Subject: Mower for road banks, with a plough for winter

Hello,

I buy plant for a county highways department. Mowing steep road banks on foot has hurt two of our people this year. We want a remote controlled tracked lawn mower, so that the operator can stand on the verge. In winter the same machine should clear footpaths with a snow plough. We shall tender for 300 a year. The contract is renewed yearly with no promise beyond that, so tooling must pay for itself in the first year.

It should cut 610 mm wide, at heights from 25 to 100 mm, and leave no more than 200 mm uncut beside a wall. It must climb a 30 degree bank, reach 3 km/h on the level and have 1400 W of rated travel power. We need 2.5 hours of work between stops. The plough should clear 800 mm in a pass and lift 15 kg of snow. Plough and cutting deck must each take a 1300 N push against a kerb or stump.

It travels with the plough fitted, in a covered trailer 1700 mm long, 1100 mm wide and 650 mm high inside. That trailer has 171 kg of payload left. Please give it four lashing points.

Electrics must be 24 V, to suit our chargers. Blade tips must stay within the 96.5 m/s of ANSI B71.1. A stop button on the machine, or loss of the radio signal, must stop travel and cut the cutter's power. If the machine rolls over, its weight must not rest on the power unit. It works in rain and road salt. We supply the 2.4 GHz handsets.

We can pay 9,500 dollars each, plough included.

We take it that you have the usual shop of a ground-care machinery maker: machining, sheet and tube work, welding and painting, with outside foundries, forges, moulders, gear cutters, heat treaters, platers and electronics assemblers.

Regards,
Plant procurement

## Design

## What the bank and the trailer ask

The pieces add up to about 190 kg, so I size the drive for that and not for the 171 kg wanted. On 30 degrees, with a tenth of the weight as rolling drag, the tracks must push 190 x 9.81 x (0.50 + 0.09) = 1.1 kN. The 1300 N push on plough or deck is therefore the larger case.

| Choice | Option | At the brief's limits | Result |
|---|---|---|---|
| Power | Battery only | 4 kW x 2.5 h = 10 kWh, about 65 kg of lithium cells and some 2,500 dollars | Loses: a quarter of the price |
| | Petrol, hydraulic tracks | Still needs 24 V for radio and valves; stranded if the engine stalls | Loses |
| | Petrol cutter, electric tracks | Alternator feeds 1400 W of motors; batteries can drive it off the bank | Chosen |
| Deck | Ahead of the tracks | 1560 mm long before the plough is added | Loses: over 1700 |
| | Between the tracks | Uncut strip (965 - 610) / 2 = 178 mm | Chosen |
| Track | 200 mm wide | Strip grows to 228 mm | Loses |
| | 150 mm wide | 190 kg on 2 x 634 x 150 mm is 10 kPa | Chosen |
| Engine | Fixed in the chassis | Cutter drive must follow 102 mm of lift | Loses |
| | On the deck | Lift carries about 44 kg | Chosen |

## Width, from the knives outwards

The knives sweep 610 mm. The skirt is 628 mm outside and the side plates stand 636 mm apart inside, which leaves the deck 4 mm a side. The bar round its lower edge is 652 mm across and stays below the plates, by 6 mm at the highest cut. The tracks start 665 mm apart and end at 965 mm.

## Track drive

Each motor gives 700 W at 3000 rpm, or 2.2 N m. Through 25:1 at 90 % that is 50 N m at 120 rpm. Eight teeth of 60 mm pitch make 3.5 km/h and, at a 76.4 mm pitch radius, 654 N a track: 1.3 kN in all against the 1.1 kN needed. Peak torque is 125 N m.

The sprocket's axis is 246 mm high. At ground level it would be at 93 mm, and the motor's 104 mm flange would hang 41 mm above the stones. Up here both gearmotors lie in a closed box.

The track's middle is 102.5 mm outboard of the motor flange. At peak its 1640 N puts 168 N m into a 5 mm bracket, so that bracket is S355 and is bolted through the box to a 4 mm bulkhead. On the bracket's 126 x 5 mm section alone that is 320 MPa of its 355, so the box's share and the track's pretension must be worked out before release, and the bracket thickened if they ask it. The reducer's bearings must be confirmed for this overhang.

Three double rollers a side straddle the track's guide lugs. The idler runs between them and is moved by a screw, 22 mm back to fit a track and 15 mm forward as it wears.

## Raising the engine with the deck

Four 200 mm links keep the deck level from 18 to 120 mm of cut. Two 1500 N actuators pull on levers that act over at least 110 mm: 330 N m. The worst case is the 1300 N stump at the lowest cut: 1300 x 0.16 m, plus 52 N m of weight, is 260 N m. A tube ties the two front cranks, so the actuators share the load.

At the highest cut the links are only 13 degrees from the line through their pins. Play grows by 1 / sin 13, or 4.4 times, so the M8 link bolts sit in 8.2 mm bores.

## Knives

Without load the governor holds 2900 rpm, and the tips run at 0.305 m x 303.7 rad/s = 92.6 m/s. Its setting may stray by 100: from 3000 rpm that would pass the limit, which is reached at about 3020, while from 2900 it ends at 95.8 m/s. A knife of about 0.17 kg, centred 0.25 m out, pulls 4 kN. A hardened bush takes this through a 16 mm spigot in the carrier, at 36 MPa in shear, and spares the screw. The knives swing back from stones. A 12 mm bar round the skirt meets stumps.

## Fuel on a slope

A tank above the engine would bring the cap to about 690 mm, over the trailer's 650. The tank therefore lies behind the engine, where a 30 degree climb with the deck high puts the carburettor above all its fuel. A pulse pump draws from a weighted pick-up.

## Arches over the fuel cap

With their crown at 552 mm the arches would clear the fuel cap by under 5 mm, which soft ground uses up. At 582 mm they clear it by 29. A radius of 1035 mm keeps their ends as low as the lamps allow, since the mower tilts at the top of the ramp: reversed up 18 degrees, the arches reach about 640 of the trailer's 650 mm just before it tips in.

## Plough

The 900 mm blade swings on two brackets, under one actuator. Lifting takes about 83 N m with 15 kg of snow at the edge; the actuator gives 1500 N x 98 mm = 147. With the edge down, 1300 N x 0.254 m plus the plough's weight asks 355 N m. The actuator holds 4500 N, or 440 N m.

## Pieces without press tools

With a year's contract, 300 sets must pay for any tooling.

| Family | Material | Process and what it asks |
|---|---|---|
| Chassis, track frames, deck, rails | S235 | Laser, fold, saw, roll; welded and powder-coated, closed cross tubes vented |
| Cranks, links, plough blade and ribs, motor brackets, post doublers, deck rim, sprockets, carrier | S355 | Laser, fold and roll, the rim from bar; pivot eyes reamed |
| Box, lid, covers | DC01, 1.5 and 2 mm | Laser and fold |
| Shelf, battery tray and strap | Galvanised DX51D | Laser and fold, no paint |
| Rollers | S235 | Turned, zinc-plated |
| Crank hubs, lift tubes | S235 | Sawn, zinc-plated; bearing seats reamed after welding |
| Posts, axles, sprocket and cutter hubs | C45 | Turned, zinc-plated |
| Link and plough bushes | Phosphor bronze | Turned |
| Knives and their bushes | 42CrMo4, 45 HRC | Laser and bend, or turned; then hardened |
| Idlers | Ductile iron | Sand-cast with draft, seats turned |
| Tank | HDPE | Rotational moulding, even 3.5 mm wall |
| Flaps | Natural rubber | Steel-rule die |

Tracks, gearmotors, actuators, engine, alternator, lead-acid batteries, drivers and switchgear are catalogue parts. The FR4 control board comes from an electronics assembler.

## Electrics, leads and hoses

Two 12 V batteries feed a 125 A fuse, the main switch and a contactor for the track drivers. The stop button opens the supply to the contactor and all relay coils. Tracks, actuators and starter drop out, fuel shuts off and the ignition is grounded. The cutter would still run down by itself, so the engine has a flywheel brake: a spring applies it, and a solenoid holds it off only while the contactor's coil is fed. A lost signal cuts that supply too. With one plug for all six relay outlets, a misplaced starter lead could crank the engine; coding keys let each plug into its own outlet only, and these leads are checked before the first run. A fan blows filtered air into the box. Leads leave through two grommets and hang slack to the moving deck; the plough's lead has a loop. Fuel hoses run from tank to pump to carburettor.

## Assembly and service

The chassis gets its wheels, then the box, gearmotors and sprockets. Cranks and links go in from below, then the complete deck with its engine. Tracks, electrics, tank, middle cover, rails, front cover, lid and plough follow. The belt is tensioned from above; only a new belt needs the cutter and the hatch off. The plough comes off by three bolts.

## Check

| Target | Verdict |
|---|---|
| 610 mm cut | Met |
| Cut 25 to 100 mm | Met: 18 to 120 |
| Strip up to 200 mm | Met: 178 |
| 30 degree bank | Drive force met; grip, side stability, engine oil, and the motor brackets and reducer bearings at peak torque to be tested |
| 3 km/h, 1400 W | Met: 3.5 km/h, 2 x 700 W |
| 2.5 hours | About 2.7 at 2.2 litres an hour from 6; to be tested |
| Plough 800 mm, 15 kg | Met: 900 mm, 147 N m against 83 |
| 1300 N push | Both lifts hold; welded blade and deck to be tested |
| Trailer space | Met: 1478 x 965 x 582 mm, plough raised |
| 171 kg | Missed: about 190, or 176 without the plough, and 6 litres of petrol add 4.5. Can the county provide a trailer with 210 kg of payload left, which also bears the oil? If not, at least 24 kg must come off |
| Four lashing points | Met in number, two eyes in front and two behind; the plough's arms cover part of the front eyes, and leave 35 of their 46 mm of height free at the middle. Their strength is to be tested |
| 24 V | Met |
| 2.4 GHz handsets | A 2.4 GHz receiver is drawn; the county must name its handsets' make and protocol, so that the two can be matched |
| 96.5 m/s | 92.6 at 2900 rpm without load, and 95.8 if the governor's setting strays by 100, which is assumed. Not shown until the engine's maker confirms that it can't pass 3020 rpm; the setting is to be tested |
| Stop and lost signal | Provided, with a brake on the cutter; to be tested, as is the cutter's stopping time |
| Roll-over | Arches stand above engine and fuel cap, the cap by 29 mm; a fall, on soft ground too, and the drive into the trailer are to be tested |
| Rain and salt | To be tested |
| 9,500 dollars | Not costed; served by lead batteries, catalogue drives and no press tools. Machine, tank mould, idler patterns and flap dies must be priced before release, to show that 300 sets pay for the tooling |

Weak spots I accept:
- At full travel power the alternator takes about 2.7 of the 3.9 kW that the engine gives at most at the governor's setting, so thick grass on a climb must be cut slowly.
- The blade is narrower than the tracks and skims about 2.5 mm above the ground.
- Raised, it clears a 14 degree ramp; on steeper ones the mower reverses up, but beyond about 18 degrees the arches come too near the trailer's roof. The county has yet to give its ramp's angle; a steeper ramp must be replaced by a longer one.

Where 24 kg could come off still has to be worked out, and the model below doesn't have it; as it stands, the weight bars it from the present trailer. I hold back its release until the county has offered a stronger one or the weight is off, until the motor brackets have been worked out and the machine and its tooling priced, and until the cutter's stopping time, the governor's setting, work on a 30 degree bank and a roll-over have been tested.

design.py (build123d, millimetres) builds the pieces and their assembly, and ends with product, the parts list, where each made piece names the folder of its shop programs. Its other words: bodies: what moves as one, the first standing still; joins: how the copies of a body hold; joints: a tree, each at 0 in the pose drawn; loops: pins that close a linkage; couples: gears, screws, belts and cables; cables: drawn only; order: each copy with the way it comes from, and how far; show: about six seconds of the product at work; yearly: how many are made in a year; spec: the ratings, loads, sizes and flows of such a product; drives: what moves each axis; tools: tool points with their payload. Part 1 of 4:

FILE: design.py
"""Radio-controlled tracked slope mower, 610 cut, with snow plough. x forward, y left, z up."""

import math
from collections import namedtuple
from functools import cache

from build123d import *


# ---- Stock ----
SKIN, SHEET, PLATE, FRAME, BRACKET, LINK, HEAVY = 1.5, 2, 3, 4, 5, 6, 10  # steel thicknesses; a bend has an inside radius of one thickness unless it names another
TUBE, TUBE_WALL, TUBE_CORNER = 30, 1.5, 4
CLEAR = {3: 3.4, 4: 4.5, 6: 6.6, 8: 9, 10: 11, 12: 13, 16: 17}  # clearance holes
PITCH = {3: 0.5, 4: 0.7, 6: 1, 8: 1.25, 10: 1.5, 12: 1.75, 16: 2}
CLINCH = {3: (4.2, 6.3, 1.5), 4: (5.4, 7.9, 2), 6: (8.7, 11, 4)}  # self-clinching nuts: hole, body, height
LEAD_IN, PLAY, END_PLAY, PRESS = 0.5, 0.05, 0.5, 0.01
FOLD_PLAY = 1.5  # between folded, powder-coated pieces that slide in each other
SHAFT_D, KEY_W, KEY_TOP, KEYWAY_TOP = 25, 8, 15.5, 15.8  # DIN 6885 key 8 x 7 on a 25 shaft

# ---- Chassis ----
SIDE_Y, SIDE_LOW, SIDE_TOP, SIDE_FLANGE = 322, 130, 340, 48
INNER_Y = SIDE_Y - FRAME
REAR_X, FRONT_X, FLANGE_END = -200, 496, 450
EAR_HOLE = (510, 194)
TOP_HOLES, TOP_HOLE_D = [(64, 318), (411, 318)], 13
BULKHEAD_LOW, BULKHEAD_KNEE_Y, BULKHEAD_TOE_Y = 158, 240, 300  # its ends run down behind the rear gussets
CROSS_MEMBER = (438, 313)
FLANGE_Y = 298
TRAY_BOLTS_X, MIDDLE_FOOT_X, FRONT_FOOT_X = (-167, -85), 60, 194
FRONT_BOLT_X, EYE_BOLTS_Z, PANEL_BOLT_Z = 478, (250, 308), 222
CLIPS_X, CLIP_Y = (-20, 330), 283

# ---- Undercarriage ----
TRACK_Y, TRACK_W, TRACK_PITCH, TRACK_LINKS = 407.5, 150, 60, 32
CARCASS, TREAD, CORD = 12, 14, 9  # the cords lie CORD from the inner face
GUIDE_H, GUIDE_Y, GUIDE_W = 20, 18, 16
POCKET_L, POCKET_W, POCKET_DEPTH = 32, 16, 11  # for the sprocket's teeth
SPROCKET, SPROCKET_TEETH, SPROCKET_T, TOOTH_H = (-305, 246), 8, 12, 10
SPROCKET_R = round(SPROCKET_TEETH * TRACK_PITCH / math.tau - CORD, 1)
SPROCKET_PCD, SPROCKET_SEAT = 62, 42
HUB_D, HUB_FLANGE_D, HUB_FLANGE_T, HUB_IN, HUB_OUT = 38, 80, 10, 30, 28  # inward and outward of the track's middle
ROLLER_D, ROLLER_W, ROLLER_GAP, ROLLER_WAIST, DISH_D, DISH_DEPTH, ROLLER_BORE = 110, 88, 58, 44, 100, 9, 30
ROLLERS_X, ROLLER_Z = (84, -116, -366), CARCASS + TREAD + ROLLER_D / 2
IDLER_D, IDLER_RIM_W, IDLER_RIM_T, IDLER_WEB, IDLER_HUB_D, IDLER_HUB_W, IDLER_BORE = 180, 16, 8, 9, 64, 44, 41
IDLER = (268, CARCASS + TREAD + IDLER_D / 2)
BEARING = {"6202": (15, 21.4, 35, 11), "6204": (20, 28.6, 47, 14)}  # bore, inner ring, outside, width
ROLLER_SPAN = ROLLER_W - 2 * DISH_DEPTH - 2 * BEARING["6202"][3]  # between the two bearings
IDLER_SPAN = IDLER_HUB_W - 2 * BEARING["6204"][3]
CHANNEL_W, CHANNEL_TOP, CHANNEL_LOW, CHANNEL_REAR, WEB_REAR, WEB_FRONT = 104, 160, 65, -388, -362, 166
CHANNEL_IN = CHANNEL_W - 2 * FRAME
NOSE_X, NOSE_R, SLOT_L, SLOT_W = 310, 42, 70, 14
GUSSETS_X, GUSSET_TOP, STAY_X, STAY_L = (-197, -42), 195, 120, 180
BLOCK_X, TENSION_Z, TENSION_SCREW = 112, 176, 80
YOKE_BACK, YOKE_H, YOKE_NOSE, YOKE_R, YOKE_W = 100, 30, 19, 9, CHANNEL_IN - FOLD_PLAY
ROLLER_STACK, IDLER_STACK = CHANNEL_IN - END_PLAY, YOKE_W - 2 * LINK - END_PLAY  # over the spacers; the bolts draw the cheeks in on them
PUSHER_W, PUSHER_TAIL, RETRACT = 22, 80, 22  # the idler goes back by RETRACT for a track to be fitted, and 15 forward as it wears
PUSHER_X = IDLER[0] - YOKE_BACK - PUSHER_W  # the face that the screw pushes
GEAR_FLANGE, GEAR_PCD, GEAR_PILOT, GEAR_NOSE, GEAR_L = 104, 110, 70, 55, 222

# ---- Rear box ----
BOX_Y, BOX_LOW, BOX_TOP, BOX_BACK, BACK_TOP = 312, 183, 480, -450, 436
BOX_KNEE, BOX_HEEL, BOX_LIP = 263, (-400, 203), 146
BOX_FRONT = REAR_X - SHEET
LID_KNEE, LID_LOW, LID_Y, LID_FRONT, LID_LIP = -400, 442, 315.5, REAR_X + 3, 14
LID_PLATE_X, LID_PLATE = -322, (122, 290)
LATCH, LATCH_SCREWS, LATCH_HOOK = (-335, 428), 15, 27
PORTS_X, PORT_Z, VENTS_X, VENT_Z = (-327, -264), 362, (-342, -254), 395
PANEL_HOLE, CONTROL_Z = 22.3, 400  # IEC 60947-5-1 panel hole
STOP_Y, SWITCH_Y, METER_Y = 0, 190, -70
AERIAL_Y, AERIAL_OUT, AERIAL_H = 270, 30, 60
FAN_AT, FAN, FAN_T, FAN_HOLES, FILTER_T = (-245, 382), 92, 25, 82.5, 12
AIR_SLOT, AIR_SLOTS, AIR_SLOT_PITCH, AIR_SLOTS_Y, DRAIN_D = (44, 6), 10, 14, 180, 6
BOX_BOLTS = [(side * y, z) for side in (-1, 1) for y in (250, 280) for z in (213, 263)]
GROMMET_Y, GROMMET_Z, GROMMET_HOLE = 190, 258, 36
MOTOR_FACE_Y = BOX_Y - SHEET - BRACKET
SHELF_Z, SHELF_Y, SHELF_LIP, SHELF_BOLT_Y, SHELF_BOLT_Z = 313, 292, 366, 172, 352  # the air goes down past its ends
SHELF_GAP, SHELF_HEEL, LEDGE, LEDGE_BOLT = 4, 16, (34, 40), (-424, 192)  # its rear edge stands clear of the wall, on two ledges
SHELF_TOP = SHELF_Z + SHEET
BATTERY, BATTERY_X, BATTERY_STRAP_W, BATTERY_BOLT_Y = (98, 151, 95), -257, 30, 170
BOARD, BOARD_AT, BOARD_T, BOARD_INSET, STANDOFF = (100, 170), (-386, -92), 1.6, 5, 8
Unit = namedtuple("Unit", "spots holes")  # a unit on the shelf: where its copies stand, and its two screw holes
DRIVER = Unit([(-297, -238), (-297, 238)], [(-69, 0), (69, 0)])
CONTACTOR = Unit([(-385, 65)], [(-33, 0), (33, 0)])
FUSE = Unit([(-380, 140)], [(-42, 0), (42, 0)])
CHARGE_FUSE, RELAY_FUSE, CONTROL_FUSE = (Unit([(-385, y)], [(-30, 0), (30, 0)]) for y in (106, 31, 7))
SOLENOID = Unit([(-408, 240)], [(0, -33), (0, 33)])
RECEIVER = Unit([(-408, -245)], [(0, -29), (0, 29)])
UNIT_EAR = 3
ROOM, TRAY_LIP = 2, 14  # round tank and batteries
PAD, PAD_GAP, PACKING = (20, 280, 6), 4, (10, 80, 3)  # foam, squeezed by a third: a pad under each strap, packing round the batteries

# ---- Covers, flaps and tank ----
COVER_Y = 316
MIDDLE_KNEE, MIDDLE_TOE, MIDDLE_END, MIDDLE_BOLT = (-81, 480), 24, 78, (271, 458)
MIDDLE_BACK = BOX_FRONT + STANDOFF  # it stands off the box, and leaves room for the lid's lip
MIDDLE_ARCH_Y, FOOT_Y, FOOT_R = 195, 266, 15
COVER_HEEL, COVER_BACK, COVER_KNEE_X, COVER_BROW = 214, (229, 470), 424, 455
COVER_ARCH_Y, COVER_ARCH_Z, SCALLOP_Y, SCALLOP_X = 250, 411, 135, 305
COVER_FACE_Y, COVER_LIP_Z, COVER_HEM_Z, COVER_BOLT, COVER_EAR = 274, 441, 336, (277, 326), 10
PANEL_X, PANEL_LOW, PANEL_TOP = FRONT_X + SHEET, 176, 346
LAMP_X, LAMP_Y, LAMP_L, LAMP_BOLT, LAMP_FOOT = 452, 175, 166, 118, 2
FLAP_T, FLAP_Y, FLAP_LOW = 5, 299, 14
STRIP_LOW, STRIP_TOP, STRIP_HORN, HORN_W = 175, 207, 237, 37
FLAP_BOLTS = [(0, 191), *[(side * y, z) for side in (-1, 1) for y, z in ((152, 191), (281, 191), (281, 224))]]
REAR_STRIP_H, REAR_FLAP_Z, REAR_FLAP_LOW = 24, 160, 28
REAR_FLAP_BOLTS = [(y, REAR_FLAP_Z) for y in (-270, -90, 90, 270)]
TANK_BACK, TANK_FRONT, TANK_Y, TANK_TOP, TANK_WALL, TANK_R = -190, -58, 228, 470, 3.5, 12
TANK_LOW = SIDE_TOP + SKIN
FILLER, NECK_D, NECK_BORE, NECK_ROOT, NECK_TOP, CAP_D, CAP_LOW, CAP_TOP = (-130, -175), 44, 38, 3, 519, 62, 500, 528
BAYONET_D, BAYONET_W, BAYONET_TOP, BAYONET_H, BAYONET_RAMP = 51, 20, 6, 4, 2  # two lugs on the neck, so far below its top
BREATHER = (FILLER[0], FILLER[1] + 46)
OUTLET_AT, OUTLET_HOLE, ELBOW_OUT, ELBOW_L = (0, 400), 12, 14, 24  # in the middle, so that the pick-up's hose reaches both ends
PICKUP_FLATS, PICKUP_L = 16, 24
CAP_SEAL_T, CAP_SEAL_GAP = 4, 2.8  # free and squeezed
TANK_STRAP_W = 22

# ---- Rails ----
RAIL_Y = 353
ARCH_X, ARCH_TOP, ARCH_R = -9, 582, 1035  # crown and radius of the top face; it clears the fuel cap by 29
POST_FRONT, POST_REAR, FRONT_POST_LOW, REAR_POST_LOW = 451, -470, 239, 393
RAIL_TUBES_X, RAIL_TUBE_D = (-202, 326), 25
LUGS_X, LUG_W, LUG_DROP, LUG_Y = (-269, 151), 44, 27, 345
FRONT_EYE_Z, FRONT_EYE_H, FRONT_EYE_END = 279, 76, 552
REAR_EYE_Z, REAR_EYE_H, REAR_EYE_END, REAR_EYE_BOLT = 396, 73, -524, (-415, 22)

# ---- Deck and its lift ----
CUT_NOW, CUT_HIGH, CUT_LOW, SWATH = 110, 120, 18, 610
CRANK_PIVOT = (252, 276)
REAR_PIVOT, ANCHOR = (-172, 305), (29.5, 306)
LINK_L, LINK_DOWN, LEVER_L, LEVER_UP = 200, 20, 121, 59  # the actuators' whole stroke takes the cut from high to low
DOUBLER_R, DOUBLER_Y = 24, INNER_Y - HEAVY
CRANK_Y, REAR_LINK_Y = 222, 262  # inner faces
LIFT_TUBE_D, LIFT_TUBE_WALL, CRANK_HUB_L, CRANK_HUB_Y = 30, 4, 44, 220
LINER_D, LINER_BORE, LINER_L, LINER_FLANGE = 23, 20, 20, 1.5  # flanged plain bearing 20 x 23 x 21.5
CRANK_TUBE_OFF, CRANK_TUBE_UP = 36, 55  # the tube that ties the cranks runs ahead of the engine, so far from their pins
POST_FOOT, POST_D, POST_THREAD, PIN_L, POST_HOLE, LIFT_FLOAT = 12, 26, 20, 38, 12.2, 1
LIFT_TUBE_Y = INNER_Y - POST_FOOT - LIFT_FLOAT - LINER_FLANGE
DECK_X, DECK_R, DECK_T, SKIRT_T, SKIRT_H = 150, 314, 2.5, 2, 60
RIM_D, DISCHARGE, DISCHARGE_H = 12, 70, 48  # the grass leaves through so many degrees of the skirt's rear
DECK_UNDER = CUT_NOW + 52
DECK_TOP = DECK_UNDER + DECK_T
SADDLE_H, SADDLE_Y, SADDLE_FOOT_Y, SADDLE_ENDS = 40, 125, 160, (-280, 120)
SADDLE_BOLTS = [(x, side * 144) for x in (-235, -90, 95) for side in (-1, 1)]
HATCH_X, HATCH, HATCH_LAP = -88, (296, 176), 20
HATCH_BOLTS = [(HATCH_X + 115 * k, side * (HATCH[1] + HATCH_LAP) / 2) for k in (-1, 0, 1) for side in (-1, 1)]
ENGINE_Z = DECK_TOP + SADDLE_H
ENGINE_PCD, ENGINE_SHAFT, ENGINE_SHOULDER = 203, 80, 8  # SAE J609 flange
ALTERNATOR_BACK, ALTERNATOR_EAR, ALTERNATOR_SHAFT, EAR_W, EAR_T, BELT_SLOT = 200, 78, 17, 26, 20, 20
JACK_Z, JACK_SCREW, JACK_LUG_X = 13, 40, (EAR_W + BELT_SLOT) / 2 + 1  # the belt's tension screw, ahead of the left ear
PUMP_AT, PUMP_D, PUMP_T, PUMP_EAR, PUMP_FOOT = (0, 100, 70), 48, 24, 32, 4  # on the crankcase
BELT_DROP, BELT_W, BELT_H, GROOVE_DEPTH, PULLEYS_D = 22, 9.7, 8, 11, (99, 60)  # ISO 4184 section SPZ
KNIFE_T, KNIFE_W, KNIFE_PIVOT, KNIFE_BEVEL, KNIFE_EDGE_FROM, WING_UP = 4, 50, 205, 25, 30, 25
KNIFE_L = round(math.sqrt((SWATH / 2) ** 2 - (KNIFE_W / 2 + 6) ** 2) - KNIFE_PIVOT, 1)
CUTTER_HUB_D, CUTTER_FLANGE_D, CUTTER_FLANGE_T, CUTTER_HUB_L, CUTTER_BOLT = 42, 90, 10, 50, 33
Bush = namedtuple("Bush", "bolt d collar_d collar journal bolt_play", defaults=[0.5])
EYE_W = 20
LINK_BUSH = Bush(8, 14, 22, 2, LINK + END_PLAY, 0.2)  # close on its bolt, as play in the links tilts the raised deck
LUG_HOLE = LINK_BUSH.bolt + LINK_BUSH.bolt_play
ROD_BUSH = Bush(8, 12, 20, 4, EYE_W + END_PLAY)
BRACKET_BUSH = Bush(8, 12, 22, 12, EYE_W + END_PLAY)
PLOUGH_BUSH = Bush(16, 25, 35, 2, LINK + END_PLAY)
KNIFE_BUSH = Bush(10, 24, 34, 3, KNIFE_T + END_PLAY)
KNIFE_SPIGOT, SPIGOT_L, SINK_D = 16, BRACKET - END_PLAY, 22.4  # the spigot takes the knife's pull off its screw; the countersink is ISO 10642's
CARRIER_Z = CUT_NOW + KNIFE_T + END_PLAY / 2
KNIFE_BUSH_Z = CARRIER_Z - KNIFE_BUSH.journal - KNIFE_BUSH.collar  # the knife rests on the collar
ACTUATOR_CLOSED, DECK_STROKE, PLOUGH_STROKE, ACTUATOR_TUBE, ACTUATOR_MOTOR = 170, 75, 60, 152, 40

# ---- Plough ----
PLOUGH_PIVOT, PLOUGH_ANCHOR, PLOUGH_PIN = (592, 258), (510, 369), (714, 369)
PLOUGH_W, PLOUGH_R, PLOUGH_CENTRE, PLOUGH_FROM, PLOUGH_TO = 900, 520, (1242, 484), 9.5, 48.5  # the rolled part, in degrees below level
PLOUGH_T, PLOUGH_HEAD, PLOUGH_EDGE, PLOUGH_FLANGE, PLOUGH_LIP = 2.5, 19, 25, 44, 15
PLOUGH_TUBE, PLOUGH_TUBE_D, PLOUGH_TUBE_WALL = (722, 303), 40, 3
CHEEK_BOLT, CHEEK_R = (PLOUGH_ANCHOR[0] - 36, PLOUGH_ANCHOR[1]), 10
FOOT_W, FOOT_SLOPE = 32, -2
RIB_HEEL = 28  # so much of each rib stands on the foot
THROAT_R = 20  # where a bracket's arm leaves its column
RIB_Y = SIDE_Y - PLOUGH_BUSH.collar - END_PLAY / 2  # outer face

X, Y, Z = Vector(1, 0, 0), Vector(0, 1, 0), Vector(0, 0, 1)
SIDES = (-1, 1)  # right, left
ON_FLOOR = (Align.CENTER, Align.CENTER, Align.MIN)
HANGING = (Align.CENTER, Align.CENTER, Align.MAX)


def polar(centre, radius, degrees):
    return (centre[0] + radius * math.cos(math.radians(degrees)), centre[1] + radius * math.sin(math.radians(degrees)))


def circle_of(diameter, count, start=0, centre=(0, 0)):
    return [polar(centre, diameter / 2, start + 360 * k / count) for k in range(count)]


def corners(half_x, half_y, centre=(0, 0)):
    return [(centre[0] + i * half_x, centre[1] + j * half_y) for i in SIDES for j in SIDES]


def both_halves(points):
    """An outline that is symmetric about its second axis, from its right half."""
    return [*points, *[(-p[0], *p[1:]) for p in reversed(points)]]


def heading(a, b):
    return math.degrees(math.atan2(b[1] - a[1], b[0] - a[0]))


def rounded(points):
    """A face through (u, v) or (u, v, corner radius)."""
    spots, turns = [Vector(p[0], p[1]) for p in points], []
    for k, point in enumerate(points):
        here, radius = spots[k], point[2] if len(point) > 2 else 0
        back, on = (spots[k - 1] - here).normalized(), (spots[(k + 1) % len(spots)] - here).normalized()
        half = math.radians(back.get_angle(on)) / 2
        reach = radius / math.tan(half)
        turns.append((here + back * reach, here + (back + on).normalized() * (radius / math.sin(half) - radius), here + on * reach) if radius else (here,))
    edges = [Edge.make_three_point_arc(*turn) for turn in turns if len(turn) == 3]
    edges += [Edge.make_line(a[-1], b[0]) for a, b in zip(turns, turns[1:] + turns[:1]) if (a[-1] - b[0]).length > 1e-6]
    return Face(Wire(edges))


def folded(points, thickness):
    """The section of a folded sheet: points run along one face, with the metal on their left; a third number is that bend's inside radius."""
    spots = [Vector(p[0], p[1]) for p in points]
    lefts = [Z.cross(b - a).normalized() for a, b in zip(spots, spots[1:])]
    near, far = [], []
    for point, spot, before, after in zip(points, spots, lefts[:1] + lefts, lefts + lefts[-1:]):
        other, turn = spot + (before + after) * (thickness / (1 + before.dot(after))), before.cross(after).Z
        inside = point[2] if len(point) > 2 else thickness
        radii = (0, 0) if abs(turn) < 1e-9 else (inside + thickness, inside) if turn > 0 else (inside, inside + thickness)
        near.append((spot.X, spot.Y, radii[0]))
        far.append((other.X, other.Y, radii[1]))
    return rounded(near + far[::-1])


def tangents(wheels):
    """For (centre, radius) taken anticlockwise: the direction in which a band leaves each wheel, as the angle of the radius there."""
    return [heading(a, b) - math.degrees(math.acos((r - s) / math.dist(a, b))) for (a, r), (b, s) in zip(wheels, wheels[1:] + wheels[:1])]


def wrapped(wheels, extra=0):
    """The face inside a taut band round the wheels."""
    leaves, edges = tangents(wheels), []
    for k, (centre, radius) in enumerate(wheels):
        onto, (next_centre, next_radius) = leaves[k - 1], wheels[(k + 1) % len(wheels)]
        sweep = (leaves[k] - onto) % 360
        edges.append(Edge.make_three_point_arc(*[polar(centre, radius + extra, onto + sweep * f) for f in (0, 0.5, 1)]))
        edges.append(Edge.make_line(polar(centre, radius + extra, leaves[k]), polar(next_centre, next_radius + extra, leaves[k])))
    return Face(Wire(edges))


def holes(spots, diameter):
    """Round holes in the sketch that is being drawn."""
    with Locations(*spots):
        Circle(diameter / 2, mode=Mode.SUBTRACT)


def side_view(y):
    """The plane in which x and z are drawn; it extrudes to the right (-y)."""
    return Plane.XZ.offset(-y)


def sloping(low, high):
    """The plane of a sheet's face between two of its bends: y across, then up the slope."""
    u, w = polar((0, 0), 1, heading(low, high))
    return Plane((low[0], 0, low[1]), Y, (w, 0, -u))


def mirrored(shape):
    with BuildPart() as piece:
        add(shape)
        mirror(about=Plane.XZ, mode=Mode.REPLACE)
    return piece.part


def turned(profile):
    """A piece turned about z from its (radius, z) profile."""
    with BuildPart() as piece:
        with BuildSketch(Plane.XZ):
            add(rounded(profile))
        revolve(axis=Axis.Z)
    return piece.part


# ---- Places worked out from the sizes ----
TRACK_WHEELS = [(SPROCKET, SPROCKET_R), ((ROLLERS_X[-1], ROLLER_Z), ROLLER_D / 2), (IDLER, IDLER_D / 2)]
TOOTH_ANGLE = tangents(TRACK_WHEELS)[-1]  # a tooth stands in the pocket where the track runs onto the sprocket
FRONT_PIN, REAR_PIN = polar(CRANK_PIVOT, LINK_L, -LINK_DOWN), polar(REAR_PIVOT, LINK_L, -LINK_DOWN)
LEVER_PIN = polar(CRANK_PIVOT, LEVER_L, 180 - LEVER_UP)
CRANK_TUBE = polar(FRONT_PIN, CRANK_TUBE_OFF, 180 - CRANK_TUBE_UP)
LIFT_RANGE = [round(math.degrees(math.asin(math.sin(math.radians(LINK_DOWN)) + (CUT_NOW - cut) / LINK_L)) - LINK_DOWN, 1) for cut in (CUT_HIGH, CUT_LOW)]
LUG_GAP = LINK + END_PLAY / 2 + LINK_BUSH.collar  # from a link's inner face to its lug
DECK_ACTUATOR_Y = CRANK_Y - ROD_BUSH.collar - ROD_BUSH.journal / 2
PLOUGH_ACTUATOR_Y = SIDE_Y - BRACKET_BUSH.collar - BRACKET_BUSH.journal / 2
CHEEK_GAP = BRACKET_BUSH.collar + BRACKET_BUSH.journal
FORK_GAP = ROD_BUSH.collar + ROD_BUSH.journal + END_PLAY / 2  # from the right rib to the lug
ALTERNATOR_X = DECK_X - ALTERNATOR_BACK
COVER_FACE_X = PANEL_X + SKIN
BROW_SLOPE = heading((COVER_KNEE_X, COVER_BACK[1]), (COVER_FACE_X, COVER_BROW))
BROW = Plane((LAMP_X, 0, COVER_BACK[1] + (LAMP_X - COVER_KNEE_X) * math.tan(math.radians(BROW_SLOPE))), (*polar((0, 0), 1, BROW_SLOPE)[:1], 0, math.sin(math.radians(BROW_SLOPE))), (-math.sin(math.radians(BROW_SLOPE)), 0, math.cos(math.radians(BROW_SLOPE))))
LAMP_BOLTS_Y = [side * LAMP_Y + end * LAMP_BOLT for side in SIDES for end in SIDES]
BOARD_HOLES = [(i * (BOARD[0] / 2 - BOARD_INSET), j * (BOARD[1] / 2 - BOARD_INSET)) for i in SIDES for j in (-1, 0, 1)]
BOARD_SPOTS = [(BOARD_AT[0] + x, BOARD_AT[1] + y) for x, y in BOARD_HOLES]
UNIT_SCREWS = [(x + u, y + v) for unit in (DRIVER, CONTACTOR, FUSE, CHARGE_FUSE, RELAY_FUSE, CONTROL_FUSE, SOLENOID, RECEIVER) for x, y in unit.spots for u, v in unit.holes]
LID_PLATE_HOLES = corners(LID_PLATE[0] / 2 - 8, LID_PLATE[1] / 2 - 8, (LID_PLATE_X, 0))
GEAR_BOLTS = circle_of(GEAR_PCD, 4, 45, SPROCKET)
FAN_SCREWS = corners(FAN_HOLES / 2, FAN_HOLES / 2, FAN_AT)
LEDGE_BOLTS = [(LEDGE_BOLT[0], side * LEDGE_BOLT[1]) for side in SIDES]
PUMP_HOLES = [(0, end * PUMP_EAR) for end in SIDES]


def arch_z(x, below=0):
    """Height of the arch at x, so far below its top face."""
    return ARCH_TOP - ARCH_R + math.sqrt((ARCH_R - below) ** 2 - (x - ARCH_X) ** 2)


def mitre(outer_x):
    """The joint of arch and post: its outer and its inner corner."""
    inner_x = outer_x - math.copysign(TUBE, outer_x)
    return (outer_x, arch_z(outer_x)), (inner_x, arch_z(inner_x, TUBE))


def on_plough(degrees, behind=0):
    return polar(PLOUGH_CENTRE, PLOUGH_R + behind, 180 + degrees)


def plough_angle(length):
    """How far the plough is down from its drawn place when its actuator is that long."""
    base, lever = math.dist(PLOUGH_PIVOT, PLOUGH_ANCHOR), math.dist(PLOUGH_PIVOT, PLOUGH_PIN)
    opening = math.degrees(math.acos((base**2 + lever**2 - length**2) / (2 * base * lever)))
    return round(opening - heading(PLOUGH_PIVOT, PLOUGH_ANCHOR) + heading(PLOUGH_PIVOT, PLOUGH_PIN), 1)


PLOUGH_RANGE = [plough_angle(ACTUATOR_CLOSED), plough_angle(ACTUATOR_CLOSED + PLOUGH_STROKE)]  # at full stroke the edge skims 2.5 above the ground


def track_links():
    """A plane on the track's inner face at every half pitch from a pocket: x along the track, z outward."""
    leaves, runs = tangents(TRACK_WHEELS), []
    for k, (centre, radius) in enumerate(TRACK_WHEELS):
        after, sweep = TRACK_WHEELS[(k + 1) % 3], (leaves[k] - leaves[k - 1]) % 360
        runs.append((math.radians(sweep) * (radius + CORD), centre, radius, leaves[k - 1], sweep))
        runs.append((math.dist(polar(centre, radius, leaves[k]), polar(*after, leaves[k])), centre, radius, leaves[k], 0))
    step, planes = sum(run[0] for run in runs) / TRACK_LINKS / 2, []
    for k in range(2 * TRACK_LINKS):
        left = k * step
        for length, centre, radius, start, sweep in runs:
            if left <= length:
                break
            left -= length
        angle = start + sweep * left / length
        (x, z), (u, w) = polar(polar(centre, radius, angle), 0 if sweep else left, angle + 90), polar((0, 0), 1, angle)
        planes.append(Plane((x, 0, z), (-w, 0, u), (u, 0, w)))
    return planes


# ======== Chassis ========
@cache
def make_right_side_plate():
    shoulder = SIDE_TOP - 2 * FRAME - 2
    with BuildPart() as piece:
        with BuildSketch(side_view(-INNER_Y)):
            add(rounded([(REAR_X, SIDE_LOW), (FRONT_X - 15, SIDE_LOW, 3), (FRONT_X - 15, EAR_HOLE[1] - 14, 4), (EAR_HOLE[0] + 14, EAR_HOLE[1] - 14, 8), (EAR_HOLE[0] + 14, EAR_HOLE[1] + 11, 10),
                         (FRONT_X, EAR_HOLE[1] + 22, 4), (FRONT_X, shoulder, 4), (REAR_X, shoulder)]))
            holes([CRANK_PIVOT, ANCHOR, REAR_PIVOT], POST_HOLE)
            holes(TOP_HOLES, TOP_HOLE_D)
            holes([(FRONT_BOLT_X, z) for z in (*EYE_BOLTS_Z, PANEL_BOLT_Z)], CLEAR[10])
            holes([EAR_HOLE], CLEAR[8])
        extrude(amount=FRAME)
        with BuildSketch(Plane.YZ.offset(REAR_X)):
            add(folded([(SIDE_FLANGE - SIDE_Y, SIDE_TOP), (-SIDE_Y, SIDE_TOP), (-SIDE_Y, shoulder)], FRAME))
        extrude(amount=FLANGE_END - REAR_X)
        with Locations(*[(x, -FLANGE_Y, SIDE_TOP) for x in (*TRAY_BOLTS_X, MIDDLE_FOOT_X, FRONT_FOOT_X)]):
            Hole(CLINCH[6][0] / 2, FRAME)
        with Locations(*[(x, -CLIP_Y, SIDE_TOP) for x in CLIPS_X]):
            Hole(CLEAR[6] / 2, FRAME)
    return piece.part


def make_left_side_plate():
    return mirrored(make_right_side_plate())


def make_bulkhead():
    top = SIDE_TOP - FRAME
    with BuildPart() as piece:
        with BuildSketch(Plane.YZ.offset(REAR_X)):
            add(rounded(both_halves([(BULKHEAD_KNEE_Y, BULKHEAD_LOW, 25), (BULKHEAD_TOE_Y, SIDE_LOW, 10), (INNER_Y, SIDE_LOW), (INNER_Y, top, 2 * FRAME)])))
            holes(BOX_BOLTS, CLEAR[10])
            holes([(side * GROMMET_Y, GROMMET_Z) for side in SIDES], GROMMET_HOLE + 18)
            with Locations((0, (top + BULKHEAD_LOW) / 2)):
                RectangleRounded(270, 100, 25, mode=Mode.SUBTRACT)
        extrude(amount=FRAME)
    return piece.part


def square_tube():
    with BuildSketch() as section:
        RectangleRounded(TUBE, TUBE, TUBE_CORNER)
        RectangleRounded(TUBE - 2 * TUBE_WALL, TUBE - 2 * TUBE_WALL, TUBE_CORNER - TUBE_WALL, mode=Mode.SUBTRACT)
    return section.sketch


VENT_D, VENT_FROM_END = 4, 16  # lets the air out of a tube that is welded shut


def cross_tube(section, length, height):
    """A tube along y, vented from below."""
    with BuildPart() as piece:
        with BuildSketch(Plane.XZ):
            add(section)
        extrude(amount=length / 2, both=True)
        with Locations((0, length / 2 - VENT_FROM_END, -height / 2)):
            Cylinder(VENT_D / 2, 4 * TUBE_WALL, mode=Mode.SUBTRACT)
    return piece.part


def round_tube(diameter, wall):
    with BuildSketch() as section:
        Circle(diameter / 2)
        Circle(diameter / 2 - wall, mode=Mode.SUBTRACT)
    return section.sketch


def make_cross_member():
    return cross_tube(square_tube(), 2 * INNER_Y, TUBE)


def make_frame_stay():
    """It bridges the gap between side plate and track frame."""
    with BuildPart() as piece:
        with BuildSketch():
            Rectangle(STAY_L, TRACK_Y - CHANNEL_W / 2 - SIDE_Y, align=(Align.CENTER, Align.MAX))
        extrude(amount=-LINK)
    return piece.part


def make_track_frame():
    shoulder = CHANNEL_TOP - 2 * FRAME - 2
    with BuildPart() as piece:
        with BuildSketch(side_view(CHANNEL_W / 2), side_view(FRAME - CHANNEL_W / 2)):
            add(rounded([(CHANNEL_REAR, CHANNEL_LOW, 14), (NOSE_X, CHANNEL_LOW, NOSE_R), (NOSE_X, shoulder, NOSE_R), (CHANNEL_REAR, shoulder, 3)]))
            holes([(x, ROLLER_Z) for x in ROLLERS_X], CLEAR[10])
            with Locations((IDLER[0] - 10, IDLER[1])):
                SlotOverall(SLOT_L, SLOT_W, mode=Mode.SUBTRACT)
        extrude(amount=FRAME)
        with BuildSketch(Plane.YZ.offset(WEB_REAR)):
            add(folded(both_halves([(CHANNEL_W / 2, shoulder), (CHANNEL_W / 2, CHANNEL_TOP)]), FRAME))
        extrude(amount=WEB_FRONT - WEB_REAR)
        with BuildSketch(Plane.XY.offset(CHANNEL_TOP)):  # mud from the sprocket falls through
            with Locations((SPROCKET[0] + 10, 0)):
                RectangleRounded(100, 56, 12)
            with Locations((PUSHER_X - RETRACT, 0)):  # way for the pusher and the idler's rim
                RectangleRounded(100, IDLER_RIM_W + 4, 3, align=(Align.MIN, Align.CENTER))
        extrude(amount=-FRAME, mode=Mode.SUBTRACT)
    return piece.part


def make_gusset():
    outer, inner = -TRACK_Y - CHANNEL_W / 2 + 2 * FRAME, -TRACK_Y + CHANNEL_W / 2
    with BuildPart() as piece:
        with BuildSketch(Plane.YZ):
            add(rounded([(-SIDE_Y, SIDE_LOW), (-SIDE_Y, GUSSET_TOP), (outer, GUSSET_TOP, 22), (outer, CHANNEL_TOP), (inner, CHANNEL_TOP, 2 * FRAME), (inner, SIDE_LOW - 40), (inner + 10, SIDE_LOW - 40, 3)]))
        extrude(amount=LINK / 2, both=True)
    return piece.part


def make_tension_block():
    """It stands across the track frame's web, where a spanner reaches its screw from the side."""
    foot = CHANNEL_IN / 2 - 2 * FRAME
    with BuildPart() as piece:
        with BuildSketch(Plane.YZ):
            add(rounded(both_halves([(foot, CHANNEL_TOP), (foot, CHANNEL_TOP + 6, 3), (13, TENSION_Z + 13, 8)])))
            holes([(0, TENSION_Z)], 10)  # M10
        extrude(amount=HEAVY)
    return piece.part


def make_doubler():
    """It takes the bending of a deck actuator's two posts off the side plate."""
    with BuildPart() as piece:
        with BuildSketch(Plane.XZ):
            add(wrapped([(ANCHOR, DOUBLER_R), (CRANK_PIVOT, DOUBLER_R)]))
            holes([ANCHOR, CRANK_PIVOT], POST_HOLE)
        extrude(amount=HEAVY / 2, both=True)
    return piece.part


# ======== Wheels and tracks ========
def bearing_bores(seat_d, bore_d, span, face):
    """The inside of a hub with a bearing seat at each face, from +z to -z."""
    half = [(seat_d / 2 + LEAD_IN, face), (seat_d / 2, face - LEAD_IN), (seat_d / 2, span / 2), (bore_d / 2, span / 2)]
    return half + [(r, -z) for r, z in reversed(half)]


def make_roller():
    rim, face = ROLLER_D / 2, ROLLER_W / 2
    half = [(ROLLER_WAIST / 2, ROLLER_GAP / 2), (rim, ROLLER_GAP / 2), (rim, face - 1), (rim - 1, face), (DISH_D / 2, face), (DISH_D / 2, face - DISH_DEPTH)]
    return turned([*[(r, -z) for r, z in reversed(half)], *half, *bearing_bores(BEARING["6202"][2] - PRESS, ROLLER_BORE, ROLLER_SPAN, face - DISH_DEPTH)])


AXLES = {"roller": (BEARING["6202"][0], 20, ROLLER_SPAN, ROLLER_STACK - 2, 10.5), "idler": (BEARING["6204"][0], 26, IDLER_SPAN, IDLER_STACK - 2, 12.5)}  # journal, collar, its length, length, bore
SPACERS = {"roller": (20, (ROLLER_STACK - ROLLER_W) / 2 + DISH_DEPTH), "idler": (25, (IDLER_STACK - IDLER_HUB_W) / 2)}  # outside, length
SPACER_WALL = 2


def axle(journal_d, collar_d, span, length, bore):
    seat = (journal_d + PRESS) / 2
    half = [(collar_d / 2, span / 2), (seat, span / 2), (seat, length / 2 - LEAD_IN), (seat - LEAD_IN, length / 2), (bore / 2, length / 2)]
    return turned(half + [(r, -z) for r, z in reversed(half)])


def make_roller_axle():
    return axle(*AXLES["roller"])


def make_idler_axle():
    return axle(*AXLES["idler"])


def spacer(diameter, length):
    """The wheel's bolt clamps the inner rings through two of these."""
    return turned([(diameter / 2 - SPACER_WALL, 0), (diameter / 2, 0), (diameter / 2, length), (diameter / 2 - SPACER_WALL, length)])


def make_roller_spacer():
    return spacer(*SPACERS["roller"])


def make_idler_spacer():
    return spacer(*SPACERS["idler"])


IDLER_DRAFT = 1  # of rim and hub, over their height above the web


def idler_outside(stock=0):
    """Half the idler's section, from the rim's inner edge to the hub's face."""
    rim, hub = IDLER_D / 2 - IDLER_RIM_T, IDLER_HUB_D / 2
    return [(rim, IDLER_RIM_W / 2), (rim - IDLER_DRAFT, IDLER_WEB / 2, 3), (hub + IDLER_DRAFT, IDLER_WEB / 2, 4), (hub, IDLER_HUB_W / 2), *[(hub - stock / 20, IDLER_HUB_W / 2 + stock)] * bool(stock)]


def make_idler():
    half = [(IDLER_D / 2, IDLER_RIM_W / 2), *idler_outside()]
    return turned([*[(p[0], -p[1], *p[2:]) for p in reversed(half)], *half, *bearing_bores(BEARING["6204"][2] - PRESS, IDLER_BORE, IDLER_SPAN, IDLER_HUB_W / 2)])


def make_yoke():
    with BuildPart() as piece:
        with BuildSketch():
            add(folded([(YOKE_NOSE, YOKE_W / 2), (-YOKE_BACK, YOKE_W / 2, YOKE_R), (-YOKE_BACK, -YOKE_W / 2, YOKE_R), (YOKE_NOSE, -YOKE_W / 2)], LINK))
        extrude(amount=YOKE_H / 2, both=True)
        Cylinder(CLEAR[12] / 2, CHANNEL_W, rotation=(90, 0, 0), mode=Mode.SUBTRACT)
    return piece.part


def make_pusher():
    """It rises from the yoke to the tension screw; its tail slides under the web and keeps the yoke level."""
    front, low, under = PUSHER_X + PUSHER_W, IDLER[1] - YOKE_H / 2, CHANNEL_TOP - FRAME - END_PLAY
    with BuildPart() as piece:
        with BuildSketch(Plane.XZ):
            add(rounded([(front, low), (front, TENSION_Z + 10, 4), (PUSHER_X, TENSION_Z + 10, 4), (PUSHER_X, under, 2), (front - PUSHER_TAIL, under, 3), (front - PUSHER_TAIL, under - 12, 3), (front - 10, low, 4)]))
        extrude(amount=HEAVY / 2, both=True)
    return piece.part


def make_sprocket():
    root, tip = SPROCKET_R, SPROCKET_R + TOOTH_H
    with BuildPart() as piece:
        with BuildSketch():
            Circle(root)
            with PolarLocations(0, SPROCKET_TEETH):
                add(rounded([(root - 6, -15), (tip, -5, 4), (tip, 5, 4), (root - 6, 15)]))
            holes([(0, 0)], SPROCKET_SEAT + 0.3)
            holes(circle_of(SPROCKET_PCD, 4), 8)  # M8
        extrude(amount=SPROCKET_T / 2, both=True)
    return piece.part


def keyway(top=KEYWAY_TOP, width=KEY_W):
    with BuildSketch() as section:
        Rectangle(top, width, align=(Align.MIN, Align.CENTER))
    return section.sketch


def make_sprocket_hub():
    """z points outward from the middle of the track."""
    bore, flange = SHAFT_D / 2, SPROCKET_T / 2
    with BuildPart() as piece:
        add(turned([(bore, LEAD_IN - HUB_IN), (bore + LEAD_IN, -HUB_IN), (SPROCKET_SEAT / 2 - 1, -HUB_IN), (SPROCKET_SEAT / 2, 1 - HUB_IN), (SPROCKET_SEAT / 2, flange), (HUB_FLANGE_D / 2, flange),
                    (HUB_FLANGE_D / 2, flange + HUB_FLANGE_T), (HUB_D / 2, flange + HUB_FLANGE_T), (HUB_D / 2, HUB_OUT - 1), (HUB_D / 2 - 1, HUB_OUT), (bore, HUB_OUT)]))
        extrude(keyway(), amount=HUB_IN, both=True, mode=Mode.SUBTRACT)
        with PolarLocations(SPROCKET_PCD / 2, 4):
            Hole(CLEAR[8] / 2)
    return piece.part


def tread_lug(side):
    """A stepped lug that tapers from the carcass outward."""
    edge, step, inner, high = TRACK_W / 2, 43, 13, CARCASS + TREAD + 2

    def outline(wide, inset):
        points = [(-7 - wide, edge - inset), (-7 - wide, step - wide / 2), (7 - wide, step - wide / 2 - 3), (7 - wide, inner + inset), (7 + wide, inner + inset), (7 + wide, step + wide / 2), (wide - 7, step + wide / 2 + 3), (wide - 7, edge - inset)]
        return rounded([(side * u, side * v) for u, v in points])

    return Solid.make_loft([outline(15, 0.5).outer_wire().moved(Pos(0, 0, CARCASS / 2)), outline(7, 5).outer_wire().moved(Pos(0, 0, high))], ruled=True)


def tapered(low, high, foot, head):
    return Solid.make_loft([Wire.make_rect(*size, Plane((0, 0, z))) for size, z in ((foot, low), (head, high))], ruled=True)


def make_track():
    planes = track_links()
    pockets, bars = planes[::2], planes[1::2]
    guide = tapered(2, -GUIDE_H, (24, GUIDE_W), (10, GUIDE_W / 2))
    pocket, cap = tapered(-4, POCKET_DEPTH, (POCKET_L + 4, POCKET_W), (POCKET_L / 2, POCKET_W)), tapered(CARCASS / 2, CARCASS + 2, (POCKET_L, POCKET_W + 4), (POCKET_L - 8, POCKET_W))
    with BuildSketch(Plane.XY.offset(CARCASS + 2)) as cross:  # moulded on each pocket's cap
        for turn in (-30, 30):
            Rectangle(20, 2, rotation=turn)
    star = extrude(cross.sketch, amount=0.8)
    with BuildPart() as piece:
        with BuildSketch(Plane.XZ):
            add(wrapped(TRACK_WHEELS, CARCASS))
            add(wrapped(TRACK_WHEELS), mode=Mode.SUBTRACT)
        extrude(amount=TRACK_W / 2, both=True)
        with BuildSketch(side_view(POCKET_W / 2 + 3.5)):  # the mould's seam
            add(wrapped(TRACK_WHEELS, CARCASS + 1.5))
            add(wrapped(TRACK_WHEELS, CARCASS - 1), mode=Mode.SUBTRACT)
        extrude(amount=1.5)
        add([tread_lug(side).moved(plane.location) for side, row in zip(SIDES, (bars, pockets)) for plane in row])
        with BuildSketch(Plane.XZ):
            add(wrapped(TRACK_WHEELS, CARCASS + TREAD))
        extrude(amount=TRACK_W, both=True, mode=Mode.INTERSECT)
        add([guide.moved(plane.location * Pos(0, side * GUIDE_Y, 0)) for side in SIDES for plane in bars])
        with Locations(*[plane.location for plane in pockets]):
            add(cap + star)
            add(pocket, mode=Mode.SUBTRACT)
    return piece.part


GEAR_SHOULDER = TRACK_Y - HUB_IN - MOTOR_FACE_Y
GEAR_SEAT_END = GEAR_SHOULDER + HUB_IN + HUB_OUT - 2
GEAR_END = GEAR_SEAT_END + 30


def make_gearmotor():
    """Flange face on z = 0, output toward +z: reducer, finned motor, brake and Hall cover."""
    with BuildPart() as piece:
        with BuildSketch():
            RectangleRounded(GEAR_FLANGE, GEAR_FLANGE, 12)
            holes(circle_of(GEAR_PCD, 4, 45), 8)
        extrude(amount=-16)
        add(turned([(0, -GEAR_L), (36, -GEAR_L), (42, 6 - GEAR_L), (42, -192), (47, -192), (47, -84), (51, -84), (51, -74), (45, -74), (45, -8), (GEAR_PILOT / 2, -8), (GEAR_PILOT / 2, 6), (GEAR_PILOT / 2 - 1, 7), (30, 7), (27, GEAR_NOSE), (0, GEAR_NOSE)]))
        with BuildSketch(Plane.XY.offset(-88)):
            with PolarLocations(48, 20):
                Rectangle(8, 4)
        extrude(amount=-100)
        with Locations((0, 0, GEAR_NOSE)):
            Hole(16.05, GEAR_NOSE)
    return piece.part


def make_gearmotor_shaft():
    with BuildPart() as piece:
        seat = (SHAFT_D - PLAY) / 2
        add(turned([(0, 0.5), (16, 0.5), (16, GEAR_SHOULDER), (seat, GEAR_SHOULDER), (seat, GEAR_SEAT_END), (8, GEAR_SEAT_END), (8, GEAR_END - 1), (7, GEAR_END), (0, GEAR_END)]))
        with BuildSketch(Plane.XY.offset(GEAR_SHOULDER + 6)):
            add(keyway(KEY_TOP, KEY_W - PLAY))
        extrude(amount=45)
    return piece.part


@cache
def make_inner_ring(size):
    bore, ring, _, width = BEARING[size]
    return turned([(bore / 2, 0), (ring / 2, 0), (ring / 2, width), (bore / 2, width)])


@cache
def make_outer_ring(size):
    _, ring, outside, width = BEARING[size]
    shield = outside / 2 - 2.5
    return turned([(ring / 2 + 0.05, 0.3), (shield, 0.3), (shield, 0), (outside / 2, 0), (outside / 2, width), (shield, width), (shield, width - 0.3), (ring / 2 + 0.05, width - 0.3)])


# ======== Rear box ========
BACK_PROFILE = [(BOX_BACK, BACK_TOP), (BOX_BACK, BOX_KNEE), BOX_HEEL, (BOX_HEEL[0], BOX_LIP)]

def make_box_tub():
    back, heel, shoulder = BOX_BACK + SHEET, BOX_HEEL[0] + SHEET, BOX_LOW + 3 * SHEET
    lift = SHEET * math.tan(math.radians(90 + heading((BOX_BACK, BOX_KNEE), BOX_HEEL)) / 2)
    with BuildPart() as piece:
        with BuildSketch(side_view(BOX_Y), side_view(SHEET - BOX_Y)):
            add(rounded([(BOX_FRONT, shoulder), (BOX_FRONT, BOX_TOP), (LID_KNEE + 2, BOX_TOP, 4), (back, BACK_TOP + 2), (back, BOX_KNEE + lift, SHEET), (heel, BOX_HEEL[1] + lift, 2 * SHEET), (heel, shoulder)]))
            holes([SPROCKET], GEAR_PILOT + 4)
            holes(GEAR_BOLTS + [(REAR_EYE_BOLT[0], REAR_EYE_Z + end * REAR_EYE_BOLT[1]) for end in SIDES], CLEAR[8])
            holes([(x, VENT_Z) for x in VENTS_X], 7)
            holes([(LATCH[0] + end * LATCH_SCREWS, LATCH[1]) for end in SIDES], CLINCH[4][0])
        extrude(amount=SHEET)
        with BuildSketch(Plane.YZ.offset(heel)):
            add(folded(both_halves([(-BOX_Y, shoulder), (-BOX_Y, BOX_LOW)]), SHEET))
        extrude(amount=BOX_FRONT - heel)
        with BuildSketch(side_view(SHEET - BOX_Y)):
            with Locations(*[(x, PORT_Z) for x in PORTS_X]):
                Circle(PANEL_HOLE / 2)
        extrude(amount=SHEET, mode=Mode.SUBTRACT)
        with BuildSketch(Plane.XY.offset(BOX_LOW)):  # drains
            with Locations(*[(heel + 12, side * (MOTOR_FACE_Y - 15)) for side in SIDES]):
                Circle(DRAIN_D / 2)
        extrude(amount=SHEET, mode=Mode.SUBTRACT)
    return piece.part


def make_box_front():
    with BuildPart() as piece:
        with BuildSketch(Plane.YZ.offset(BOX_FRONT)):
            add(rounded(both_halves([(BOX_Y, BOX_LOW, 2 * SHEET), (BOX_Y, BOX_TOP)])))
            holes(BOX_BOLTS, CLEAR[10])
            holes([(side * y, z) for side in SIDES for y, z in (MIDDLE_BOLT, (SHELF_BOLT_Y, SHELF_BOLT_Z))], CLINCH[6][0])
            holes([(side * GROMMET_Y, GROMMET_Z) for side in SIDES], GROMMET_HOLE)
        extrude(amount=SHEET)
    return piece.part


def make_box_back():
    with BuildPart() as piece:
        with BuildSketch(Plane.XZ):
            add(folded(BACK_PROFILE, SHEET))
        extrude(amount=BOX_Y, both=True)
        with BuildSketch(Plane.YZ.offset(BOX_BACK)):
            with Locations(*[(y, CONTROL_Z) for y in (STOP_Y, SWITCH_Y, METER_Y, AERIAL_Y)]):
                Circle(PANEL_HOLE / 2)
            with Locations(*FAN_SCREWS):
                Circle(CLEAR[4] / 2)
            with Locations(FAN_AT):
                Circle(FAN / 2 - 2)
        extrude(amount=SHEET, mode=Mode.SUBTRACT)
        with BuildSketch(sloping(BOX_HEEL, (BOX_BACK, BOX_KNEE))):  # the air leaves past the motors, downward and behind the flap
            with Locations(*[(side * AIR_SLOTS_Y, math.dist(BOX_HEEL, (BOX_BACK, BOX_KNEE)) / 2) for side in SIDES]), GridLocations(AIR_SLOT_PITCH, 0, AIR_SLOTS, 1):
                SlotOverall(*AIR_SLOT, rotation=90)
        extrude(amount=SHEET, both=True, mode=Mode.SUBTRACT)
        with BuildSketch(Plane.YZ.offset(BOX_HEEL[0])):
            with Locations(*REAR_FLAP_BOLTS):
                Circle(CLEAR[6] / 2)
        extrude(amount=SHEET, mode=Mode.SUBTRACT)
    return piece.part


LID_TOP = BOX_TOP + SKIN


def make_lid():
    """It laps all four walls."""
    back, shoulder = LID_KNEE + 4, LID_TOP - 4 * SKIN
    with BuildPart() as piece:
        with BuildSketch(Plane.XZ):
            add(folded([(LID_FRONT, LID_TOP - LID_LIP), (LID_FRONT, LID_TOP), (LID_KNEE, LID_TOP), (BOX_BACK - 4, BACK_TOP + 1)], SKIN))
        extrude(amount=LID_Y - 2 * SKIN, both=True)
        with BuildSketch(Plane.YZ.offset(back)):
            add(folded(both_halves([(LID_Y, LID_LOW), (LID_Y, LID_TOP)]), SKIN))
        extrude(amount=LID_FRONT - 3 * SKIN - back)
        with BuildSketch(side_view(LID_Y), side_view(SKIN - LID_Y)):  # the side lips run on beside the slope
            add(rounded([(back, LID_LOW), (back, shoulder), (LID_KNEE - 6, shoulder, 2), (BOX_BACK + 3, LID_LOW, 2)]))
        extrude(amount=SKIN)
        with BuildSketch(Plane.XZ):
            with Locations((LATCH[0], LATCH[1] + LATCH_HOOK)):
                RectangleRounded(22, 6, 1)
        extrude(amount=LID_Y, both=True, mode=Mode.SUBTRACT)
        with Locations(*[(x, y, LID_TOP) for x, y in LID_PLATE_HOLES]):
            Hole(CLINCH[3][0] / 2, SKIN)
    return piece.part


def make_lid_plate():
    with BuildPart() as piece:
        with BuildSketch():
            with Locations((LID_PLATE_X, 0)):
                RectangleRounded(*LID_PLATE, 6)
            holes(LID_PLATE_HOLES, CLEAR[3])
        extrude(amount=SKIN)
    return piece.part


def make_latch():
    """Base on z = 0, hook toward +y."""
    # Base, lever and adjustable hook are one solid, shut
    stand_off = LID_Y - BOX_Y
    with BuildPart() as piece:
        with BuildSketch():
            RectangleRounded(2 * LATCH_SCREWS + 10, 16, 4)
            holes([(end * LATCH_SCREWS, 0) for end in SIDES], CLEAR[4])
        extrude(amount=2)
        with BuildSketch(Plane.YZ):
            add(rounded([(-8, 1), (8, 1), (12, stand_off + 1), (LATCH_HOOK - 3, stand_off + 1), (LATCH_HOOK - 3, stand_off - SKIN), (LATCH_HOOK + 1, stand_off - SKIN), (LATCH_HOOK + 1, stand_off + 1),
                         (LATCH_HOOK + 9, stand_off + 1, 2), (LATCH_HOOK + 9, 17, 6), (10, 19, 8), (-8, 11), (-18, 14, 1), (-19, 11, 1), (-8, 7)]))
        extrude(amount=9, both=True)
        with Locations((0, LATCH_HOOK - 4, 12)):
            Cylinder(4, 30, rotation=(0, 90, 0))
    return piece.part


@cache
def make_right_motor_bracket():
    low, wall = BOX_LOW + 2 * SHEET, SHEET - BOX_Y
    with BuildPart() as piece:
        with BuildSketch(Plane.XY.offset(low)):
            add(folded([(SPROCKET[0] - 62, wall), (BOX_FRONT, wall, 8), (BOX_FRONT, -232)], BRACKET))
        extrude(amount=SHELF_Z - low)
        with BuildSketch(side_view(-MOTOR_FACE_Y)):
            with Locations(SPROCKET):
                Circle(GEAR_PILOT / 2 + 0.2)
            with Locations(*GEAR_BOLTS):
                Circle(CLEAR[8] / 2)
        extrude(amount=BRACKET, mode=Mode.SUBTRACT)
        with BuildSketch(Plane.YZ.offset(BOX_FRONT)):
            with Locations(*[spot for spot in BOX_BOLTS if spot[0] < 0]):
                Circle(CLEAR[10] / 2)
        extrude(amount=-BRACKET, mode=Mode.SUBTRACT)
    return piece.part


def make_left_motor_bracket():
    return mirrored(make_right_motor_bracket())


CABLE_SLOT_X, CABLE_SLOT = -321, (190, 18)


def make_shelf():
    back = BOX_BACK + SHEET + SHELF_GAP
    with BuildPart() as piece:
        with BuildSketch(Plane.XZ):
            add(folded([(back, SHELF_Z + SHELF_HEEL), (back, SHELF_Z), (BOX_FRONT, SHELF_Z), (BOX_FRONT, SHELF_LIP)], SHEET))
        extrude(amount=SHELF_Y, both=True)
        with BuildSketch(Plane.YZ.offset(BOX_FRONT)):
            with Locations(*[(side * SHELF_BOLT_Y, SHELF_BOLT_Z) for side in SIDES]):
                Circle(CLEAR[6] / 2)
        extrude(amount=-SHEET, mode=Mode.SUBTRACT)
        with BuildSketch(Plane.XY.offset(SHELF_Z)):
            with Locations(*LEDGE_BOLTS):
                SlotCenterToCenter(SHELF_GAP, CLEAR[6])
            with Locations(*UNIT_SCREWS):
                Circle(CLINCH[4][0] / 2)
            with Locations(*BOARD_SPOTS):
                Circle(CLINCH[3][0] / 2)
            with Locations(*[(BATTERY_X, side * BATTERY_BOLT_Y) for side in SIDES]):
                Circle(CLINCH[6][0] / 2)
            with Locations((CABLE_SLOT_X, 0)):
                SlotOverall(*CABLE_SLOT, rotation=90)
        extrude(amount=SHEET, mode=Mode.SUBTRACT)
    return piece.part


def make_ledge():
    """Its top is z = 0, with its screw on the axis."""
    wall = BOX_BACK + SHEET - LEDGE_BOLT[0]
    with BuildPart() as piece:
        with BuildSketch():
            add(rounded([(wall, -LEDGE[1] / 2), (wall + LEDGE[0], -LEDGE[1] / 2, 8), (wall + LEDGE[0], LEDGE[1] / 2, 8), (wall, LEDGE[1] / 2)]))
            holes([(0, 0)], 6)  # M6
        extrude(amount=-BRACKET)
    return piece.part


def hold_down(half_span, height, bolt_y, width):
    """A strap over a load, with a foot on z = 0 at each side."""
    with BuildPart() as piece:
        with BuildSketch(Plane.YZ):
            add(folded(both_halves([(-bolt_y - 12, 0), (-half_span - ROOM, 0), (-half_span - ROOM, height + PAD_GAP)]), SKIN))
        extrude(amount=width / 2, both=True)
        with Locations(*[(0, side * bolt_y, SKIN) for side in SIDES]):
            Hole(CLEAR[6] / 2, SKIN)
    return piece.part


def tray(width, half_span, bolt_y, bolts_x):
    """A floor on z = 0 with a lip before and behind its load, and an ear at each side."""
    with BuildPart() as piece:
        with BuildSketch(Plane.XZ):
            add(folded(both_halves([(-width / 2 - ROOM - SKIN, TRAY_LIP), (-width / 2 - ROOM - SKIN, 0)]), SKIN))
        extrude(amount=half_span, both=True)
        with BuildSketch():
            RectangleRounded(width - 4 * SKIN, 2 * bolt_y + 24, 5)
            holes([(x, side * bolt_y) for x in bolts_x for side in SIDES], CLEAR[6])
        extrude(amount=SKIN)
    return piece.part


def foam_tape(size):
    """Unsqueezed; its sticky face is z = 0."""
    with BuildPart() as piece:
        Box(*size, align=HANGING)
    return piece.part


def make_pad():
    return foam_tape(PAD)


def make_packing():
    return foam_tape(PACKING)


def make_battery_tray():
    return tray(BATTERY[0], BATTERY[1], BATTERY_BOLT_Y, [0])


def make_battery_strap():
    return hold_down(BATTERY[1], BATTERY[2], BATTERY_BOLT_Y, BATTERY_STRAP_W)


def grommet(hole, panel, wall):
    groove, lip, bore = hole / 2, hole / 2 + 0.8 * wall, hole / 2 - wall
    return turned([(bore, -wall), (lip, -wall, 1), (lip, 0), (groove, 0), (groove, panel), (lip, panel), (lip, panel + wall, 1), (bore, panel + wall)])


def make_grommet():
    return grommet(GROMMET_HOLE, SHEET, 3)


def make_lamp_grommet():
    return grommet(LAMP_LEAD_HOLE, SKIN, 1.5)


def make_edge_guard():
    """It lines the shelf's cable slot."""
    length, width = CABLE_SLOT
    with BuildPart() as piece:
        with BuildSketch(Plane.XY.offset(-SKIN), Plane.XY.offset(SHEET)):
            SlotOverall(length + 4, width + 4, rotation=90)
        extrude(amount=SKIN)
        with BuildSketch():
            SlotOverall(length, width, rotation=90)
        extrude(amount=SHEET)
        with BuildSketch():
            SlotOverall(length - 3, width - 3, rotation=90)
        extrude(amount=2 * SHEET, both=True, mode=Mode.SUBTRACT)
    return piece.part


CLIP_DROP = 9


def make_cable_clip():
    """A tie's loop under z = 0, and a barbed stem that goes up through the flange."""
    stem = CLEAR[6] / 2 - 0.1
    with BuildPart() as piece:
        add(turned([(0, -2), (6, -2), (6, 0), (stem, 0), (stem, FRAME), (stem + 0.6, FRAME), (stem - 1, FRAME + 4), (0, FRAME + 4)]))
        with BuildSketch(Plane.YZ):
            with Locations((0, -CLIP_DROP)):
                Circle(CLIP_DROP - 0.5)
                Circle(CLIP_DROP - 2, mode=Mode.SUBTRACT)
        extrude(amount=2.4, both=True)
    return piece.part


# ======== Electrical units ========
POST_AT, TERMINAL_H = (-36, 60), 7  # battery terminals


def make_battery():
    with BuildPart() as piece:
        Box(*BATTERY, align=ON_FLOOR)
        fillet(piece.edges().filter_by(Axis.Z), 4)
        chamfer(piece.edges().group_by(Axis.Z)[-1] + piece.edges().group_by(Axis.Z)[0], 1.5)
        with Locations(*[(POST_AT[0], end * POST_AT[1], BATTERY[2]) for end in SIDES]):
            Cylinder(6, TERMINAL_H, align=ON_FLOOR)
    return piece.part


def foot_plate(unit, length, width):
    with BuildPart() as plate:
        with BuildSketch():
            RectangleRounded(length, width, 4)
            holes(unit.holes, CLEAR[4])
        extrude(amount=UNIT_EAR)
    return plate.part


def make_driver():
    with BuildPart() as piece:
        add(foot_plate(DRIVER, 150, 97))
        Box(124, 97, 24, align=ON_FLOOR)
        with Locations((0, 0, 24)):
            with Locations((22, 0)), GridLocations(0, 10, 1, 10):
                Box(80, 2.5, 10, align=ON_FLOOR)
            with Locations((-45, 0)):
                Box(16, 80, 10, align=ON_FLOOR)  # terminal strip
    return piece.part


def make_contactor():
    with BuildPart() as piece:
        add(foot_plate(CONTACTOR, 78, 40))
        Cylinder(22, 46, align=ON_FLOOR)
        with Locations((0, 0, 46)), GridLocations(0, 24, 1, 2):
            Cylinder(4, 12, align=ON_FLOOR)
    return piece.part


def make_fuse_holder():
    with BuildPart() as piece:
        add(foot_plate(FUSE, 96, 30))
        Box(68, 30, 22, align=ON_FLOOR)
        with Locations((0, 0, 22)):
            Box(30, 18, 8, align=ON_FLOOR)
            with GridLocations(51, 0, 2, 1):
                Cylinder(4, 12, align=ON_FLOOR)
    return piece.part


@cache
def make_blade_fuse():
    with BuildPart() as piece:
        add(foot_plate(CHARGE_FUSE, 70, 22))
        Box(48, 22, 18, align=ON_FLOOR)
        with Locations((0, 0, 18)):
            Box(19, 5, 8, align=ON_FLOOR)  # the blade fuse's head
    return piece.part


def make_solenoid():
    with BuildPart() as piece:
        add(foot_plate(SOLENOID, 24, 80))
        Cylinder(20, 34, align=ON_FLOOR)
        with Locations((0, 0, 34)):
            Box(38, 46, 12, align=ON_FLOOR)
        with Locations((0, 0, 46)), GridLocations(0, 28, 1, 2):
            Cylinder(3, 12, align=ON_FLOOR)
    return piece.part


def make_receiver():
    with BuildPart() as piece:
        add(foot_plate(RECEIVER, 28, 70))
        Box(28, 45, 15, align=ON_FLOOR)
    return piece.part
